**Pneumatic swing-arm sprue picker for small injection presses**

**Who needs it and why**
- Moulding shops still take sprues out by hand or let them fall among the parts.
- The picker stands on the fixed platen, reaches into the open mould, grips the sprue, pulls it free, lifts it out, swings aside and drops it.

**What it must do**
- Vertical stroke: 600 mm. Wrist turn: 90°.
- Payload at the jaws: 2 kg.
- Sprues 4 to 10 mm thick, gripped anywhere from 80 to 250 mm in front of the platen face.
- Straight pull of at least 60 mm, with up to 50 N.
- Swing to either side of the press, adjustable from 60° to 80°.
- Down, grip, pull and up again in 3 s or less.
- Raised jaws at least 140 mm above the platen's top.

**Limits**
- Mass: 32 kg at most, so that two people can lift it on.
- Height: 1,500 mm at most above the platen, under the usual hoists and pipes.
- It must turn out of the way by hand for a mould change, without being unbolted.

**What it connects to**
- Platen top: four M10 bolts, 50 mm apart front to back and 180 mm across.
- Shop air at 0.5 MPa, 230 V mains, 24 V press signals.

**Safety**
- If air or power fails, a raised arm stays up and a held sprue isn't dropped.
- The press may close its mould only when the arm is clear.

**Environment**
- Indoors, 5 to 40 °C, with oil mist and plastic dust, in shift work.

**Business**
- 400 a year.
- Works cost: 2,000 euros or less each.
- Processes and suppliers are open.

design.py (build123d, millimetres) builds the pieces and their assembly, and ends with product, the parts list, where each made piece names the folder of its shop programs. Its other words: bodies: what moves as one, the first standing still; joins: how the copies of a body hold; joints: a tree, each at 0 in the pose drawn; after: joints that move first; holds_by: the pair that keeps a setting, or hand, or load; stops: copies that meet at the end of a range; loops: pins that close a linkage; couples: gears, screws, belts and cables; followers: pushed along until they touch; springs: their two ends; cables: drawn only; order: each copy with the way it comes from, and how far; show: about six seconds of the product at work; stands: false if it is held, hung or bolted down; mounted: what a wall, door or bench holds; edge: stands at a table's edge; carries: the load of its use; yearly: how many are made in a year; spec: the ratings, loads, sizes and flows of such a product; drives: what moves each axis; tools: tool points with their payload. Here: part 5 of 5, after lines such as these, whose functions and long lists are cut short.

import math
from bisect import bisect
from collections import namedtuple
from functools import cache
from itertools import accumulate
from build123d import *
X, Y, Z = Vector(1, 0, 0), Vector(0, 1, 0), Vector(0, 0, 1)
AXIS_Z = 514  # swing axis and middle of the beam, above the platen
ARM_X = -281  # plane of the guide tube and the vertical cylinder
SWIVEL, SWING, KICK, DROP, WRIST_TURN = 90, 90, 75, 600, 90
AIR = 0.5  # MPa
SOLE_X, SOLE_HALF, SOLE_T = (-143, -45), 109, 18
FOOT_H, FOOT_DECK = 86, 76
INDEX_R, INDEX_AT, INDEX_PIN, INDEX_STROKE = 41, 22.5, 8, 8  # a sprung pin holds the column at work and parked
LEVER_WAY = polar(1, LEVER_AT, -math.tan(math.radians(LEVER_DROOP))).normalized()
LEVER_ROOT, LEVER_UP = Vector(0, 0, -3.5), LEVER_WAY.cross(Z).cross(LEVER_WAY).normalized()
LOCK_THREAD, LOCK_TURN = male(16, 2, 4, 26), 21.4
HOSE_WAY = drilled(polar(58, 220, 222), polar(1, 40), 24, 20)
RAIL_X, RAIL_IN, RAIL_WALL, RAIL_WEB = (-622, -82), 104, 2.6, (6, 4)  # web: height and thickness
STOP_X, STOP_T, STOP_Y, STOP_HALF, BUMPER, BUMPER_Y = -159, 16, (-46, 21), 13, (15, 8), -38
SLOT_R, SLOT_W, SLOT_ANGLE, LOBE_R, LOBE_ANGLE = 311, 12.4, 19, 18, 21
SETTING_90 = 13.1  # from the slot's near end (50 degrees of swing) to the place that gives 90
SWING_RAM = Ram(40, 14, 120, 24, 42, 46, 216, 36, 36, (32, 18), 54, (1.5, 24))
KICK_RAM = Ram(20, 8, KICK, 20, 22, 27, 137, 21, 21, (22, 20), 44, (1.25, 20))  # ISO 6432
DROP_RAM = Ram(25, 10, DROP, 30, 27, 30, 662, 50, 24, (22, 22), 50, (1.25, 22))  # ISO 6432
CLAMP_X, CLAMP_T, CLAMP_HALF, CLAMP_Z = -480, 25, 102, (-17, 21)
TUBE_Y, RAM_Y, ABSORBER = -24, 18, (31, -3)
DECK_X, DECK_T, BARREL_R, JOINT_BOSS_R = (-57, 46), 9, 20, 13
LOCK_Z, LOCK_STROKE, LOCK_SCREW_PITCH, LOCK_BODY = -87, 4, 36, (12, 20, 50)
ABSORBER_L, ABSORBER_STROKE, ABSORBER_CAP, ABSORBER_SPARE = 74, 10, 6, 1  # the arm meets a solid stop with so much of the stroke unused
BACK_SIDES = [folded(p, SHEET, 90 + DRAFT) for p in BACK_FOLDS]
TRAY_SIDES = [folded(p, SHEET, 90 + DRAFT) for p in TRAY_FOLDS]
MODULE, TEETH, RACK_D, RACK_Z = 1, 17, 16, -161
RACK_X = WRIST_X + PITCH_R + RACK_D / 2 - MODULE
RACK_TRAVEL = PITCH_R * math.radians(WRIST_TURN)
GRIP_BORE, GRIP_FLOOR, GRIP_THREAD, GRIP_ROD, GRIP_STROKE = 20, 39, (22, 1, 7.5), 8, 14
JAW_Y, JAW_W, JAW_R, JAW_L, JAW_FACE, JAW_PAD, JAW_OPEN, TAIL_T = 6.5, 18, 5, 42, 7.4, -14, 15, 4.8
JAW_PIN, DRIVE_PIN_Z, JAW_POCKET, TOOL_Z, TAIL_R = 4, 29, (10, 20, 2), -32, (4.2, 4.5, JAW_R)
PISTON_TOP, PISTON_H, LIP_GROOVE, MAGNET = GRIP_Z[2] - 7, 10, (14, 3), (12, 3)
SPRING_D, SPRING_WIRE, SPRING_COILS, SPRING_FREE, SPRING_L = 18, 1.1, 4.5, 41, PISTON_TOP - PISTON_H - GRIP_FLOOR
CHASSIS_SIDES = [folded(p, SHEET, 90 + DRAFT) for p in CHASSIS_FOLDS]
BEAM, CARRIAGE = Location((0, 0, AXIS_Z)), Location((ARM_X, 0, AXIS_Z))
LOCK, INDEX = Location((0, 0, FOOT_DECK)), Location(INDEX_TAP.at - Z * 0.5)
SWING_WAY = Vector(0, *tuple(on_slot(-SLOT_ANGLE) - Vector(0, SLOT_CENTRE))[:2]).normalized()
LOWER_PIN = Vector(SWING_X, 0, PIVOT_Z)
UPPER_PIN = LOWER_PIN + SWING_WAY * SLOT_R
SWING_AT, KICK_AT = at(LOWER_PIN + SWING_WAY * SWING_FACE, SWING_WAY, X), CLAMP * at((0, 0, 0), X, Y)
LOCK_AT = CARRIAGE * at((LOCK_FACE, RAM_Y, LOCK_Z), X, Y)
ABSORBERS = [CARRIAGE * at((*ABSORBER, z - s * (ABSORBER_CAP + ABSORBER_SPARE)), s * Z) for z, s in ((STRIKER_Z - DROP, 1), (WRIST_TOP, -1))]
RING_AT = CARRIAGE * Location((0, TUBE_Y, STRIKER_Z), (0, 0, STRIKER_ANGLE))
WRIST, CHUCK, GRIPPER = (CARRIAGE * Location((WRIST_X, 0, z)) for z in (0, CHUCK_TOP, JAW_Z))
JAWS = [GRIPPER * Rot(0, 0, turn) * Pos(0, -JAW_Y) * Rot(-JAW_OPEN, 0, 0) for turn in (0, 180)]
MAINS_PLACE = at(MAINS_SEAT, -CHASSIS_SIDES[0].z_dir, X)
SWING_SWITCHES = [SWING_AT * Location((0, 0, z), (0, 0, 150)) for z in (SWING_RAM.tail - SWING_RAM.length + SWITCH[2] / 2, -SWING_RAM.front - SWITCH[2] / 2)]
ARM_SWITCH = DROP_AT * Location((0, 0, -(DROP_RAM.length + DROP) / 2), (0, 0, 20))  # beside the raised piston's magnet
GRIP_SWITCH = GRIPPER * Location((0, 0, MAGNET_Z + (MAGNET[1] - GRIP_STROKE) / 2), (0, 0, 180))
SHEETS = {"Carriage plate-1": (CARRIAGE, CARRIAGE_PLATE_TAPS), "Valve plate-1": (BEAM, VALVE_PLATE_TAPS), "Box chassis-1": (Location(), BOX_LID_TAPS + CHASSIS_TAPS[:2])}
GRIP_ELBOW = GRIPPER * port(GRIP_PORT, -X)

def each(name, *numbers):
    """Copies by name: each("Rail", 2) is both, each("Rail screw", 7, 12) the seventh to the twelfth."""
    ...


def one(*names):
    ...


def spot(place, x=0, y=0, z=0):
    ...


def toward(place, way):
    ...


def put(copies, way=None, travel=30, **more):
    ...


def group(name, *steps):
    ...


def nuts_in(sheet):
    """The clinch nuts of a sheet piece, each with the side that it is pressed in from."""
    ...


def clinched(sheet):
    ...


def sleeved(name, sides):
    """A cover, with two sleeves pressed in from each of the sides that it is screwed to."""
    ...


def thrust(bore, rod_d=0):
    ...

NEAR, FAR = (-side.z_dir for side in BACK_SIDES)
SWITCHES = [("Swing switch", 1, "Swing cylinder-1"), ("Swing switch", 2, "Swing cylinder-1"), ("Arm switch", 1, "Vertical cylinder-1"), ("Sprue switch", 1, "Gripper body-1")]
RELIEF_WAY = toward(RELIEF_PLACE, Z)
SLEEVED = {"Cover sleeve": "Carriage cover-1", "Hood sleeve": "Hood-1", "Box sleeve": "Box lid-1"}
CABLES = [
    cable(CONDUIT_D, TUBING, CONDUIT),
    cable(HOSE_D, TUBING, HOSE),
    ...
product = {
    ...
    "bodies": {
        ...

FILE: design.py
        "arm": one("Guide tube", "Vertical rod", "Vertical magnet", "Catch cone", "Rod coupling", "Hose gland", "Stop collar", "Stop collar screw", "Wrist body", "Coupling screw", "Upper wrist bearing outer",
                   "Lower wrist bearing outer", "Wrist lid", "Sensor plug", "Sensor plug screw")
        + each("Pinch screw", 2) + each("Wrist cap", 2) + each("Cap seal", 2) + each("Wrist cap screw", 8) + each("Wrist speed control", 2) + each("Wrist lid screw", 2),
        "wrist piston": one("Wrist rack") + each("Rack seal", 2),
        "gripper": one("Wrist pinion", "Upper wrist bearing inner", "Lower wrist bearing inner", "Chuck clamp", "Gripper shank", "Shank seal", "Gripper elbow", "Gripper body",
                       "Gripper spring", "Sprue switch", "Sprue switch band") + each("Chuck screw", 2) + each("Jaw pin", 2),
        "gripper piston": one("Gripper piston", "Piston seal", "Piston magnet", "Drive pin"),
        "near jaw": ["Jaw-1"],
        "far jaw": ["Jaw-2"],
    },
    "joins": [
        ["Stop pin-1", "Collar-1", "press"], ["Link pin-1", "Swing bracket-1", "press"],
        ["Hose bush-1", "Column-1", "press"], ["Head plug-1", "Column-1", "press"],
        ["Front bearing outer-1", "Column-1", "press"],
        ["Upper wrist bearing outer-1", "Wrist body-1", "press"], ["Lower wrist bearing outer-1", "Wrist body-1", "press"],
        ["Upper wrist bearing inner-1", "Wrist pinion-1", "press"], ["Lower wrist bearing inner-1", "Wrist pinion-1", "press"],
        ["Drive pin-1", "Gripper piston-1", "press"], *[[pin, "Gripper body-1", "press"] for pin in each("Jaw pin", 2)],
        ["Piston magnet-1", "Gripper piston-1", "glue"], *[[f"Kick stop-{k}", f"Guide shaft-{k}", "clamp"] for k in (1, 2)],
        ["Stop collar-1", "Guide tube-1", "clamp"], ["Wrist body-1", "Guide tube-1", "clamp"],
        ["Chuck clamp-1", "Wrist pinion-1", "clamp"], ["Chuck clamp-1", "Gripper shank-1", "clamp"],
        *[[f"{switch} band-{k}", held, "clamp"] for switch, k, barrel in SWITCHES for held in (f"{switch}-{k}", barrel)],
        *[[name, sheet, "press"] for sheet in SHEETS for name in nuts_in(sheet)], *[[post, "Box chassis-1", "press"] for post in each("Standoff", 6)],
        *[[copy, cover, "press"] for name, cover in SLEEVED.items() for copy in each(name, 4)], ["Edge guard-1", "Carriage plate-1", "clamp"],
        ["Plate stay-1", "Vertical cylinder-1", "clamp"], *[[clip, "Rail-2", "glue"] for clip in each("Hose clip", 4)],
        ["Swing hose tie-1", "Swing cylinder-1", "tie"], ["Arm hose tie-1", "Vertical cylinder-1", "tie"],
    ],
    "joints": [
        {"name": "swivel", "type": "hinge", "on": "foot", "moves": "column", "at": [0, 0, FOOT_H], "axis": [0, 0, 1], "range": [0, SWIVEL],
         "after": {"swivel lock": -LOCK_TURN, "index": INDEX_STROKE}, "holds_by": ["Index pin-1", "Collar-1"]},
        {"name": "swivel lock", "type": "screw", "on": "foot", "moves": "lock lever", "at": [0, 0, FOOT_DECK], "axis": [0, 0, 1], "pitch": 2, "range": [-LOCK_TURN, 0]},
        {"name": "index", "type": "slide", "on": "foot", "moves": "index pin", "at": list(INDEX.position), "axis": [0, 0, -1], "range": [0, INDEX_STROKE],
         "holds_by": ["Index pin-1", "Index plunger-1"]},
        # The beam swings 50 to 90 degrees to either side, as the stud is set in the near or the far half of its slot; the range gives the near side only
        {"name": "swing", "type": "hinge", "on": "column", "moves": "beam", "at": [0, 0, AXIS_Z], "axis": [-1, 0, 0], "range": [0, SWING], "after": {"swing setting": SETTING_90}},
        {"name": "swing setting", "type": "hinge", "on": "beam", "moves": "link stud", "at": list(LOWER_PIN), "axis": [-1, 0, 0], "range": [0, 2 * SLOT_ANGLE],
         "holds_by": ["Stud washer-1", "Swing link-1"]},
        {"name": "swing cylinder pivot", "type": "hinge", "on": "column", "moves": "swing barrel", "at": list(LOWER_PIN), "axis": [1, 0, 0]},
        {"name": "swing stroke", "type": "slide", "on": "swing barrel", "moves": "swing rod", "at": list(SWING_AT.position), "axis": list(SWING_WAY), "range": [0, SWING_RAM.stroke]},
        {"name": "reach", "type": "slide", "on": "beam", "moves": "kick clamp", "at": [CLAMP_X, 0, AXIS_Z], "axis": [-1, 0, 0],
         "range": [ARM_X + DECK_X[1] - STOP_X, CLAMP_X - RAIL_X[0]], "holds_by": ["Kick clamp-1", "Guide shaft-1"]},
        {"name": "kick", "type": "slide", "on": "kick clamp", "moves": "carriage", "at": [ARM_X, 0, AXIS_Z], "axis": [-1, 0, 0], "range": [0, KICK]},
        # The stop collar is slid down the tube for a shorter descent; it is fixed here at the full 600 mm
        {"name": "vertical", "type": "slide", "on": "carriage", "moves": "arm", "at": [ARM_X, TUBE_Y, AXIS_Z], "axis": [0, 0, -1], "range": [0, DROP]},
        {"name": "down absorber", "type": "slide", "on": "carriage", "moves": "down plunger", "at": list(ABSORBERS[0].position), "axis": [0, 0, 1], "range": [-ABSORBER_STROKE, 0]},
        {"name": "up absorber", "type": "slide", "on": "carriage", "moves": "up plunger", "at": list(ABSORBERS[1].position), "axis": [0, 0, -1],
         "range": [-ABSORBER_SPARE, ABSORBER_STROKE - ABSORBER_SPARE]},
        # Supply air holds the pin back. Without air, as after a stop, its spring puts it into the raised arm's groove; the catch cone of a rising arm pushes it aside
        {"name": "drop lock", "type": "slide", "on": "carriage", "moves": "lock pin", "at": list(LOCK_AT.position), "axis": [1, 0, 0], "range": [0, LOCK_STROKE]},
        {"name": "wrist", "type": "hinge", "on": "arm", "moves": "gripper", "at": list(spot(WRIST, z=RACK_Z)), "axis": [0, 0, 1], "range": [0, WRIST_TURN]},
        {"name": "wrist stroke", "type": "slide", "on": "arm", "moves": "wrist piston", "at": list(spot(CARRIAGE, RACK_X, 0, RACK_Z)), "axis": [0, 1, 0], "range": [0, RACK_TRAVEL]},
        {"name": "grip", "type": "slide", "on": "gripper", "moves": "gripper piston", "at": list(spot(GRIPPER, z=GRIP_FLOOR)), "axis": [0, 0, -1], "range": [0, GRIP_STROKE]},
        {"name": "near jaw", "type": "hinge", "on": "gripper", "moves": "near jaw", "at": list(JAWS[0].position), "axis": [1, 0, 0], "range": [0, JAW_OPEN]},
        {"name": "far jaw", "type": "hinge", "on": "gripper", "moves": "far jaw", "at": list(JAWS[1].position), "axis": [-1, 0, 0], "range": [0, JAW_OPEN]},
    ],
    "stops": [
        *[{"joint": "swivel", "at": end, "between": ["Stop pin-1", "Foot-1"]} for end in (0, SWIVEL)],
        {"joint": "swivel lock", "at": -LOCK_TURN, "between": ["Lock lever-1", "Foot-1"]},
        *[{"joint": "swing setting", "at": end, "between": ["Link stud-1", "Swing link-1"]} for end in (0, 2 * SLOT_ANGLE)],
        {"joint": "reach", "at": CLAMP_X - RAIL_X[0], "between": ["Kick clamp-1", "End cap-1"]},
        {"joint": "reach", "at": ARM_X + DECK_X[1] - STOP_X, "between": ["Carriage-1", "Kick bumper-1"]},
        *[{"joint": "kick", "at": end, "between": ["Kick rod-1", "Kick cylinder-1"]} for end in (0, KICK)],
        {"joint": "vertical", "at": 0, "between": ["Vertical rod-1", "Vertical cylinder-1"]}, {"joint": "vertical", "at": DROP, "between": ["Stop collar-1", "Stop sleeve-1"]},
        {"joint": "wrist stroke", "at": 0, "between": ["Wrist rack-1", "Wrist cap-1"]}, {"joint": "wrist stroke", "at": RACK_TRAVEL, "between": ["Wrist rack-1", "Wrist cap-2"]},
        {"joint": "grip", "at": 0, "between": ["Gripper piston-1", "Gripper shank-1"]},
    ],
    "loops": [{"between": ["swing rod", "link stud"], "at": list(UPPER_PIN), "axis": [1, 0, 0]}],
    "couples": [{"follows": "wrist", "drive": "wrist stroke", "ratio": WRIST_TURN / RACK_TRAVEL, "between": ["Wrist pinion-1", "Wrist rack-1"]},
                *[{"follows": jaw, "drive": "grip", "ratio": JAW_OPEN / GRIP_STROKE, "between": [f"Jaw-{k}", "Drive pin-1"]} for k, jaw in enumerate(("near jaw", "far jaw"), 1)]],
    "followers": [{"joint": "down absorber", "between": ["Absorber plunger-1", "Stop collar-1"], "toward": 1},
                  {"joint": "up absorber", "between": ["Absorber plunger-2", "Wrist body-1"], "toward": 1}],
    "springs": [{"copy": "Gripper spring-1", "from": ["gripper", list(spot(GRIPPER, z=GRIP_FLOOR))], "to": ["gripper piston", list(spot(GRIPPER, z=GRIP_FLOOR + SPRING_L))]}],
    # Forces at 0.5 MPa: rated on the rod side, or less spring and seals; peak on the whole piston. The drop lock's rated force is its spring's.
    # Set for 90 degrees, the swing cylinder pulls with 22 N m swung in, where weight asks nothing, with 48 at 60 degrees and with 41 swung out, where weight
    # and payload ask most (28); it pushes with a seventh more. "rated" is the one figure for swung out
    # The vertical cylinder's orifices cap it at 590 mm a second down and 730 up; "speed" is the higher
    # The wrist's piston turns the pinion with 0.72 N m after its seals, at 300 degrees a second
    # The gripper's piston moves 53 mm a radian of the jaws: each presses with 100 N at the tool point, or 60 N after friction, on sprues of 3 to 12 mm
    "drives": [
        {"joint": "swing", "by": one("Swing cylinder", "Swing rod"), "rated": 40, "peak": 54, "speed": 120},
        {"joint": "kick", "by": one("Kick cylinder", "Kick rod"), "rated": thrust(KICK_RAM.bore, KICK_RAM.rod), "peak": thrust(KICK_RAM.bore), "speed": 300},
        {"joint": "vertical", "by": one("Vertical cylinder", "Vertical rod"), "rated": thrust(DROP_RAM.bore, DROP_RAM.rod), "peak": thrust(DROP_RAM.bore), "speed": 730},
        {"joint": "wrist stroke", "by": one("Wrist body", "Wrist rack"), "rated": 85, "peak": thrust(RACK_D), "speed": 45},
        {"joint": "grip", "by": one("Gripper body", "Gripper piston"), "rated": 119, "peak": 138, "speed": 150},
        {"joint": "drop lock", "by": one("Lock cylinder", "Lock pin"), "rated": 8, "peak": thrust(10, 6), "speed": 50},
    ],
    "tools": [{"on": "Gripper body-1", "at": list(spot(GRIPPER, z=TOOL_Z)), "payload_kg": 2}],
    # Mains: 230 V 0.3 A from its own socket through the 1 A fuse to the power supply; its earth goes to a stud of its own on the chassis, and the supply's minus is bonded to it.
    # 24 V 1.1 A: power supply to the board's supply plug. 5 V 0.1 A: the board's regulator, for the controller and the pendant's line driver.
    # Valve rail, 24 V 0.55 A: through the pendant's stop button, the press's stop contact, the press's gate contact and relay K5, which holds itself. Once any of them has opened,
    # the rail stays dead until the pendant's reset button is pressed. The controller reads chain and rail, clears its outputs, and then waits for a start command.
    # The dump valve hangs on the rail itself. Without the rail it vents both manifolds and the drop lock springs in; the swing and vertical valves shut their cylinders
    # where they stand, kick and wrist go slack, and the grip valve and its check valve keep the load. The valves' hand buttons vent the shut cylinders for setting.
    # Coils, two a valve and in turn, 83 mA each: swing and kick by Q1 to Q4, main loom and hood strip; vertical, grip and wrist by Q5 to Q10, both looms and carriage strip.
    # Swung-in and swung-out switches: opto inputs 1 and 2, own leads. Arm-up and sprue switches: inputs 3 and 4, through both looms. Buzzer: Q11, own lead.
    # Press, 24 V only: mould open on input 5; relays K1 to K4 allow mould close, mould open, ejector and next cycle. Relay K6 is fed by the arm-up or the swung-out switch
    # itself, lies in series with K1, and is read back. The pendant's key "not in use" feeds K1 to K4 without the rail; a picker without power is replaced by the press's jumper plug.
    "cables": CABLES,
    "order": [
        put("Foot-1"),
        group("column", put("Collar-1"), put("Spigot-1", Z, 40), put("Stop pin-1", -Z), put("Column-1", Z), put(each("Collar screw", 4), -Z, 40)),
        put("@column", Z), put("Hose bush-1", -HOSE_WAY.way),
        put("Lock screw-1", path=[[0, 0, -32], [110, 0, 0]]), put("Lock lever-1", LEVER_WAY, 60), put("Lever screw-1", -LEVER_UP, 15),
        group("index", put(one("Index plunger", "Index pin")), put("Index nut-1", Z, 40)), put("@index", -Z, 19),
        put(one("Front bearing outer", "Front bearing inner"), -X),
        put("Bearing retainer-1", -X), put(each("Retainer screw", 4), -X),
        group("swing cylinder", put(one("Swing cylinder", "Swing rod", "Swing magnet")), put("Rod eye nut-1", SWING_WAY), put("Rod eye-1", SWING_WAY),
              put(each("Swing speed control", 2), toward(SWING_AT, -Y)), put(each("Swing switch", 2), toward(SWING_SWITCHES[0], X)),
              put(each("Swing switch band", 2), in_place="wound")),
        put("Pivot pin-1", -X), put("@swing cylinder", -X), put("Eye washer-1", -X), put("Eye screw-1", -X),
        group("keyed shaft", put("Swing shaft-1"), put("Key-1", Y)),
        group("bracket", put("Swing bracket-1"), put("Link pin-1", -X), put("@keyed shaft", -X, 170), put("Swing link-1", -X), put(each("Link screw", 2), -X, 40),
              put("Link stud-1", X), put("Stud washer-1", -X), put("Stud nut-1", -X)),
        put("@bracket", -X, 125), put("Eye washer-2", X), put("Eye screw-2", X),
        put("Shaft spacer-1", X, 110), put(one("Rear bearing outer", "Rear bearing inner"), X, 40), put("Locknut-1", X), put("Head plug-1", X),
        put(each("Guide shaft", 2), -X), put(each("Guide screw", 2), X), put(each("Kick stop", 2), -X, 500), put(each("Stop screw", 2), Z), put(each("Kick bumper", 2), -X),

        group("carriage", put("Carriage-1"), put(each("Kick spacer", 2), -X, 70), put(each("Kick bushing", 2), -X, 45), put(each("Kick bushing", 3, 4), X, 45),
              put("Arm bushing-2", -Z, 150), put("Arm spacer-1", -Z, 110), put("Arm bushing-1", -Z, 50),
              *[put(each(name, *numbers), way) for numbers, way in (((1, 2), -X), ((3, 4), X)) for name in ("Bushing washer", "Bushing screw")],
              put("Bushing keeper-1", -Y), put(each("Keeper screw", 2), -Y), put("Floating joint-1", -X),
              put(one("Absorber", "Absorber plunger"), Z), put("Stop sleeve-1", Z, 80), put(["Absorber-2", "Absorber plunger-2"], -Z, 75), put("Absorber nut-1", -Z)),
        put("@carriage", -X, 420),
        group("kick drive", put("Kick clamp-1"), put(one("Kick cylinder", "Kick rod"), -X, 130), put("Nose nut-1", X, 120), put("Kick rod nut-1", X), put(each("Kick speed control", 2), -Z)),
        put("@kick drive", -X, 290), put(each("Clamp screw", 2), Z, 45),
        put("Rail-1", -Y), put("Rail-2", Y), put(each("Rail screw", 6), X), put("End cap-1", -X), put(each("Rail screw", 7, 12), -X),
        put(each("Hose clip", 2), Z), put(each("Hose clip", 3, 4), -Z), put("Pointer-1", -Z, 60), put("Pointer screw-1", -Z),
        group("vertical drive", put(one("Vertical cylinder", "Vertical rod", "Vertical magnet")), put("Cylinder flange-1", -Z, 55), put("Nose nut-2", -Z, 45),
              put("Catch cone-1", -Z), put("Rod coupling-1", -Z), put(one("Lower fitting", "Upper fitting"), -X), put("Arm switch-1", toward(ARM_SWITCH, X)), put("Arm switch band-1", in_place="wound")),
        put("@vertical drive", Z, 200), put("Flange screw-1", path=[[0, 0, 70], [0, 120, 0]]), put("Flange screw-2", path=[[0, 0, 70], [-120, 0, 0]]),
        put(one("Lock cylinder", "Lock pin"), -X), put(each("Lock cylinder screw", 2), -X), put("Lock elbow-1", Y),
        put("Guide tube-1", Z, 230), put("Stop collar-1", Z, 40), put("Stop collar screw-1", toward(RING_AT, X)), put("Hose gland-1", Z),
        # The rack goes in with its first seal only, and is pushed through to take the second at the far end: neither crosses the pinion's window
        group("wrist piston", put("Wrist rack-1"), put("Rack seal-1", -Y)),
        group("wrist", put("Wrist body-1"), put(one("Upper wrist bearing outer", "Upper wrist bearing inner"), -Z, 45), put("@wrist piston", -Y, 80),
              put("Rack seal-2", Y, 50), put("Wrist pinion-1", -Z, 45),
              put(one("Lower wrist bearing outer", "Lower wrist bearing inner"), -Z), put("Wrist lid-1", -Z), put(each("Wrist lid screw", 2), -Z),
              *[step for k, way in ((1, -Y), (2, Y)) for step in (put(f"Cap seal-{k}", way), put(f"Wrist cap-{k}", way), put(each("Wrist cap screw", 4 * k - 3, 4 * k), way),
                                                                  put(f"Wrist speed control-{k}", way))],
              put("Sensor plug-1", -X), put("Sensor plug screw-1", -X)),
        put("@wrist", -Z, 40), put("Coupling screw-1", -Z, 60), put(each("Pinch screw", 2), -Y, 40),
        put("Chuck clamp-1", -Z),
        group("piston", put("Gripper piston-1"), put("Piston seal-1", Z), put("Piston magnet-1", Z)),
        group("shank", put("Gripper shank-1"), put("Shank seal-1", -Z)),
        group("gripper", put("Gripper body-1"), put("Gripper spring-1", Z, 50), put("@piston", Z, 70), put("Jaw-1", -Y), put("Jaw-2", Y), put(each("Jaw pin", 2), -X),
              put("Drive pin-1", -X), put("@shank", Z), put("Gripper elbow-1", -Y), put("Sprue switch-1", toward(GRIP_SWITCH, X)), put("Sprue switch band-1", in_place="wound")),
        put("@gripper", -Z), put(each("Chuck screw", 2), -X, 40),
        group("carriage plate", *clinched("Carriage plate-1"), put("Edge guard-1", Y, 10)), put("@carriage plate", -X, 120),
        put(each("Carriage plate lock washer", 2), Z), put(each("Carriage plate screw", 2), Z),
        put("Stay spacer-1", Y), put("Plate stay-1", in_place="opened"), put("Stay screw-1", X),
        put(each("Panel speed control", 2) + one("Grip speed control"), -NEAR), put(each("Panel nut", 3), NEAR), put("Strain relief-1", RELIEF_WAY), put("Strain relief nut-1", -RELIEF_WAY, 12),
        put("Arm manifold-1", -X, 120), put(each("Manifold screw", 3, 4), -X), put(one("Wrist valve", "Grip valve", "Vertical valve"), -X, 100), put(each("Valve screw", 7, 12), -X, 45),
        put("Terminal strip-2", path=[[-3, 0, 0], [0, 0, -10], [-130, 0, 0]]), put(each("Strip screw", 3, 4), -X),
        group("cover", *sleeved("Cover sleeve", BACK_SIDES)), put("@cover", -X, 150), put(each("Cover screw", 2), NEAR), put(each("Cover screw", 3, 4), FAR),
        group("valve plate", *clinched("Valve plate-1")),
        put("@valve plate", Z), put(each("Valve plate lock washer", 4), Z), put(each("Valve plate screw", 4), Z), put("Conduit gland-2", X), put("Conduit nut-1", -X),
        put("Hood manifold-1", Z), put(each("Manifold screw", 2), Z), put(one("Swing valve", "Dump valve", "Kick valve"), Z), put(each("Valve screw", 6), Z, 45),
        put("Terminal strip-1", Z), put(each("Strip screw", 2), Z), put("Conduit gland-1", X),
        group("hood", *sleeved("Hood sleeve", TRAY_SIDES)), put("@hood", Z, 110), put(each("Hood screw", 2), -TRAY_SIDES[0].z_dir), put(each("Hood screw", 3, 4), -TRAY_SIDES[1].z_dir),
        group("filter", put("Filter regulator-1"), put("Filter fitting-1", -Y), put("Filter fitting-2", Y), put("Gauge-1", -X)),
        put("@filter", Y), put(each("Filter lock washer", 2), Y), put(each("Filter screw", 2), Y),
        group("box", *clinched("Box chassis-1"), put(each("Standoff", 6), Y),
              put("Mains socket-1", toward(MAINS_PLACE, Z)), put("Socket nut-1", -toward(MAINS_PLACE, Z)),
              put(one("Press socket", "Pendant socket"), Y), put(["Socket nut-2", "Pendant socket nut-1"], -Y),
              put("Power supply-1", -Y, 50), put(each("Supply lock washer", 2), Y), put(each("Supply screw", 2), Y),
              put(one("Fuse holder", "Earth lug"), -Y, 50), put("Earth washer-1", -Y), put(one("Fuse holder screw", "Earth screw"), -Y),
              put("Control board-1", -Y, 50), put(each("Board screw", 6), -Y)),
        put("@box", -Y), put(each("Chassis lock washer", 4), -Y), put(each("Chassis screw", 4), -Y),
        group("lid", *sleeved("Box sleeve", CHASSIS_SIDES), put("Buzzer-1", -Y), put("Buzzer nut-1", Y)),
        put("@lid", -Y, 60), put(each("Box screw", 2), -CHASSIS_SIDES[0].z_dir), put(each("Box screw", 3, 4), -CHASSIS_SIDES[1].z_dir),
        put(one("Swing hose tie", "Arm hose tie", "Loop tie"), in_place="tied"),
    ],
    # One cycle: down into the mould, pinch the sprue, pull it free, rise, swing out, reach, let go, and return.
    "show": [
        {"move": {"vertical": 450, "kick": KICK}, "seconds": 0.8}, {"move": {"kick": 0}, "seconds": 0.3}, {"move": {"grip": GRIP_STROKE}, "seconds": 0.2},
        {"move": {"kick": KICK}, "seconds": 0.3}, {"move": {"vertical": 0}, "seconds": 0.7}, {"move": {"swing": 50, "swing setting": 0, "wrist stroke": RACK_TRAVEL}, "seconds": 0.8},
        {"move": {"vertical": DROP}, "seconds": 1.1}, {"move": {"grip": 0}, "seconds": 0.2}, {"move": {"vertical": 0}, "seconds": 0.9},
        {"move": {"swing": 0, "swing setting": 0, "wrist stroke": 0, "kick": 0}, "seconds": 0.8},
    ],
    "stands": False,
    "mounted": ["Foot-1"],
    "edge": [-1, 0, -SOLE_X[0]],  # the platen's face: the arm dives in front of it
    "carries": [{"on": ["Gripper body-1"], "newtons": 20}],
    "spec": {"grams": 28000, "volts": 230, "watts": 25, "loads": [{"in": copy, "bar": 10 * AIR} for copy in one("Gripper body", "Wrist body")],
             "flows": [{"of": "air", "bar": 10 * AIR, "in": list(spot(GRIP_ELBOW, z=-6)), "out": list(spot(GRIPPER, z=PISTON_TOP + 2)), "bore": 2.5}]},
}
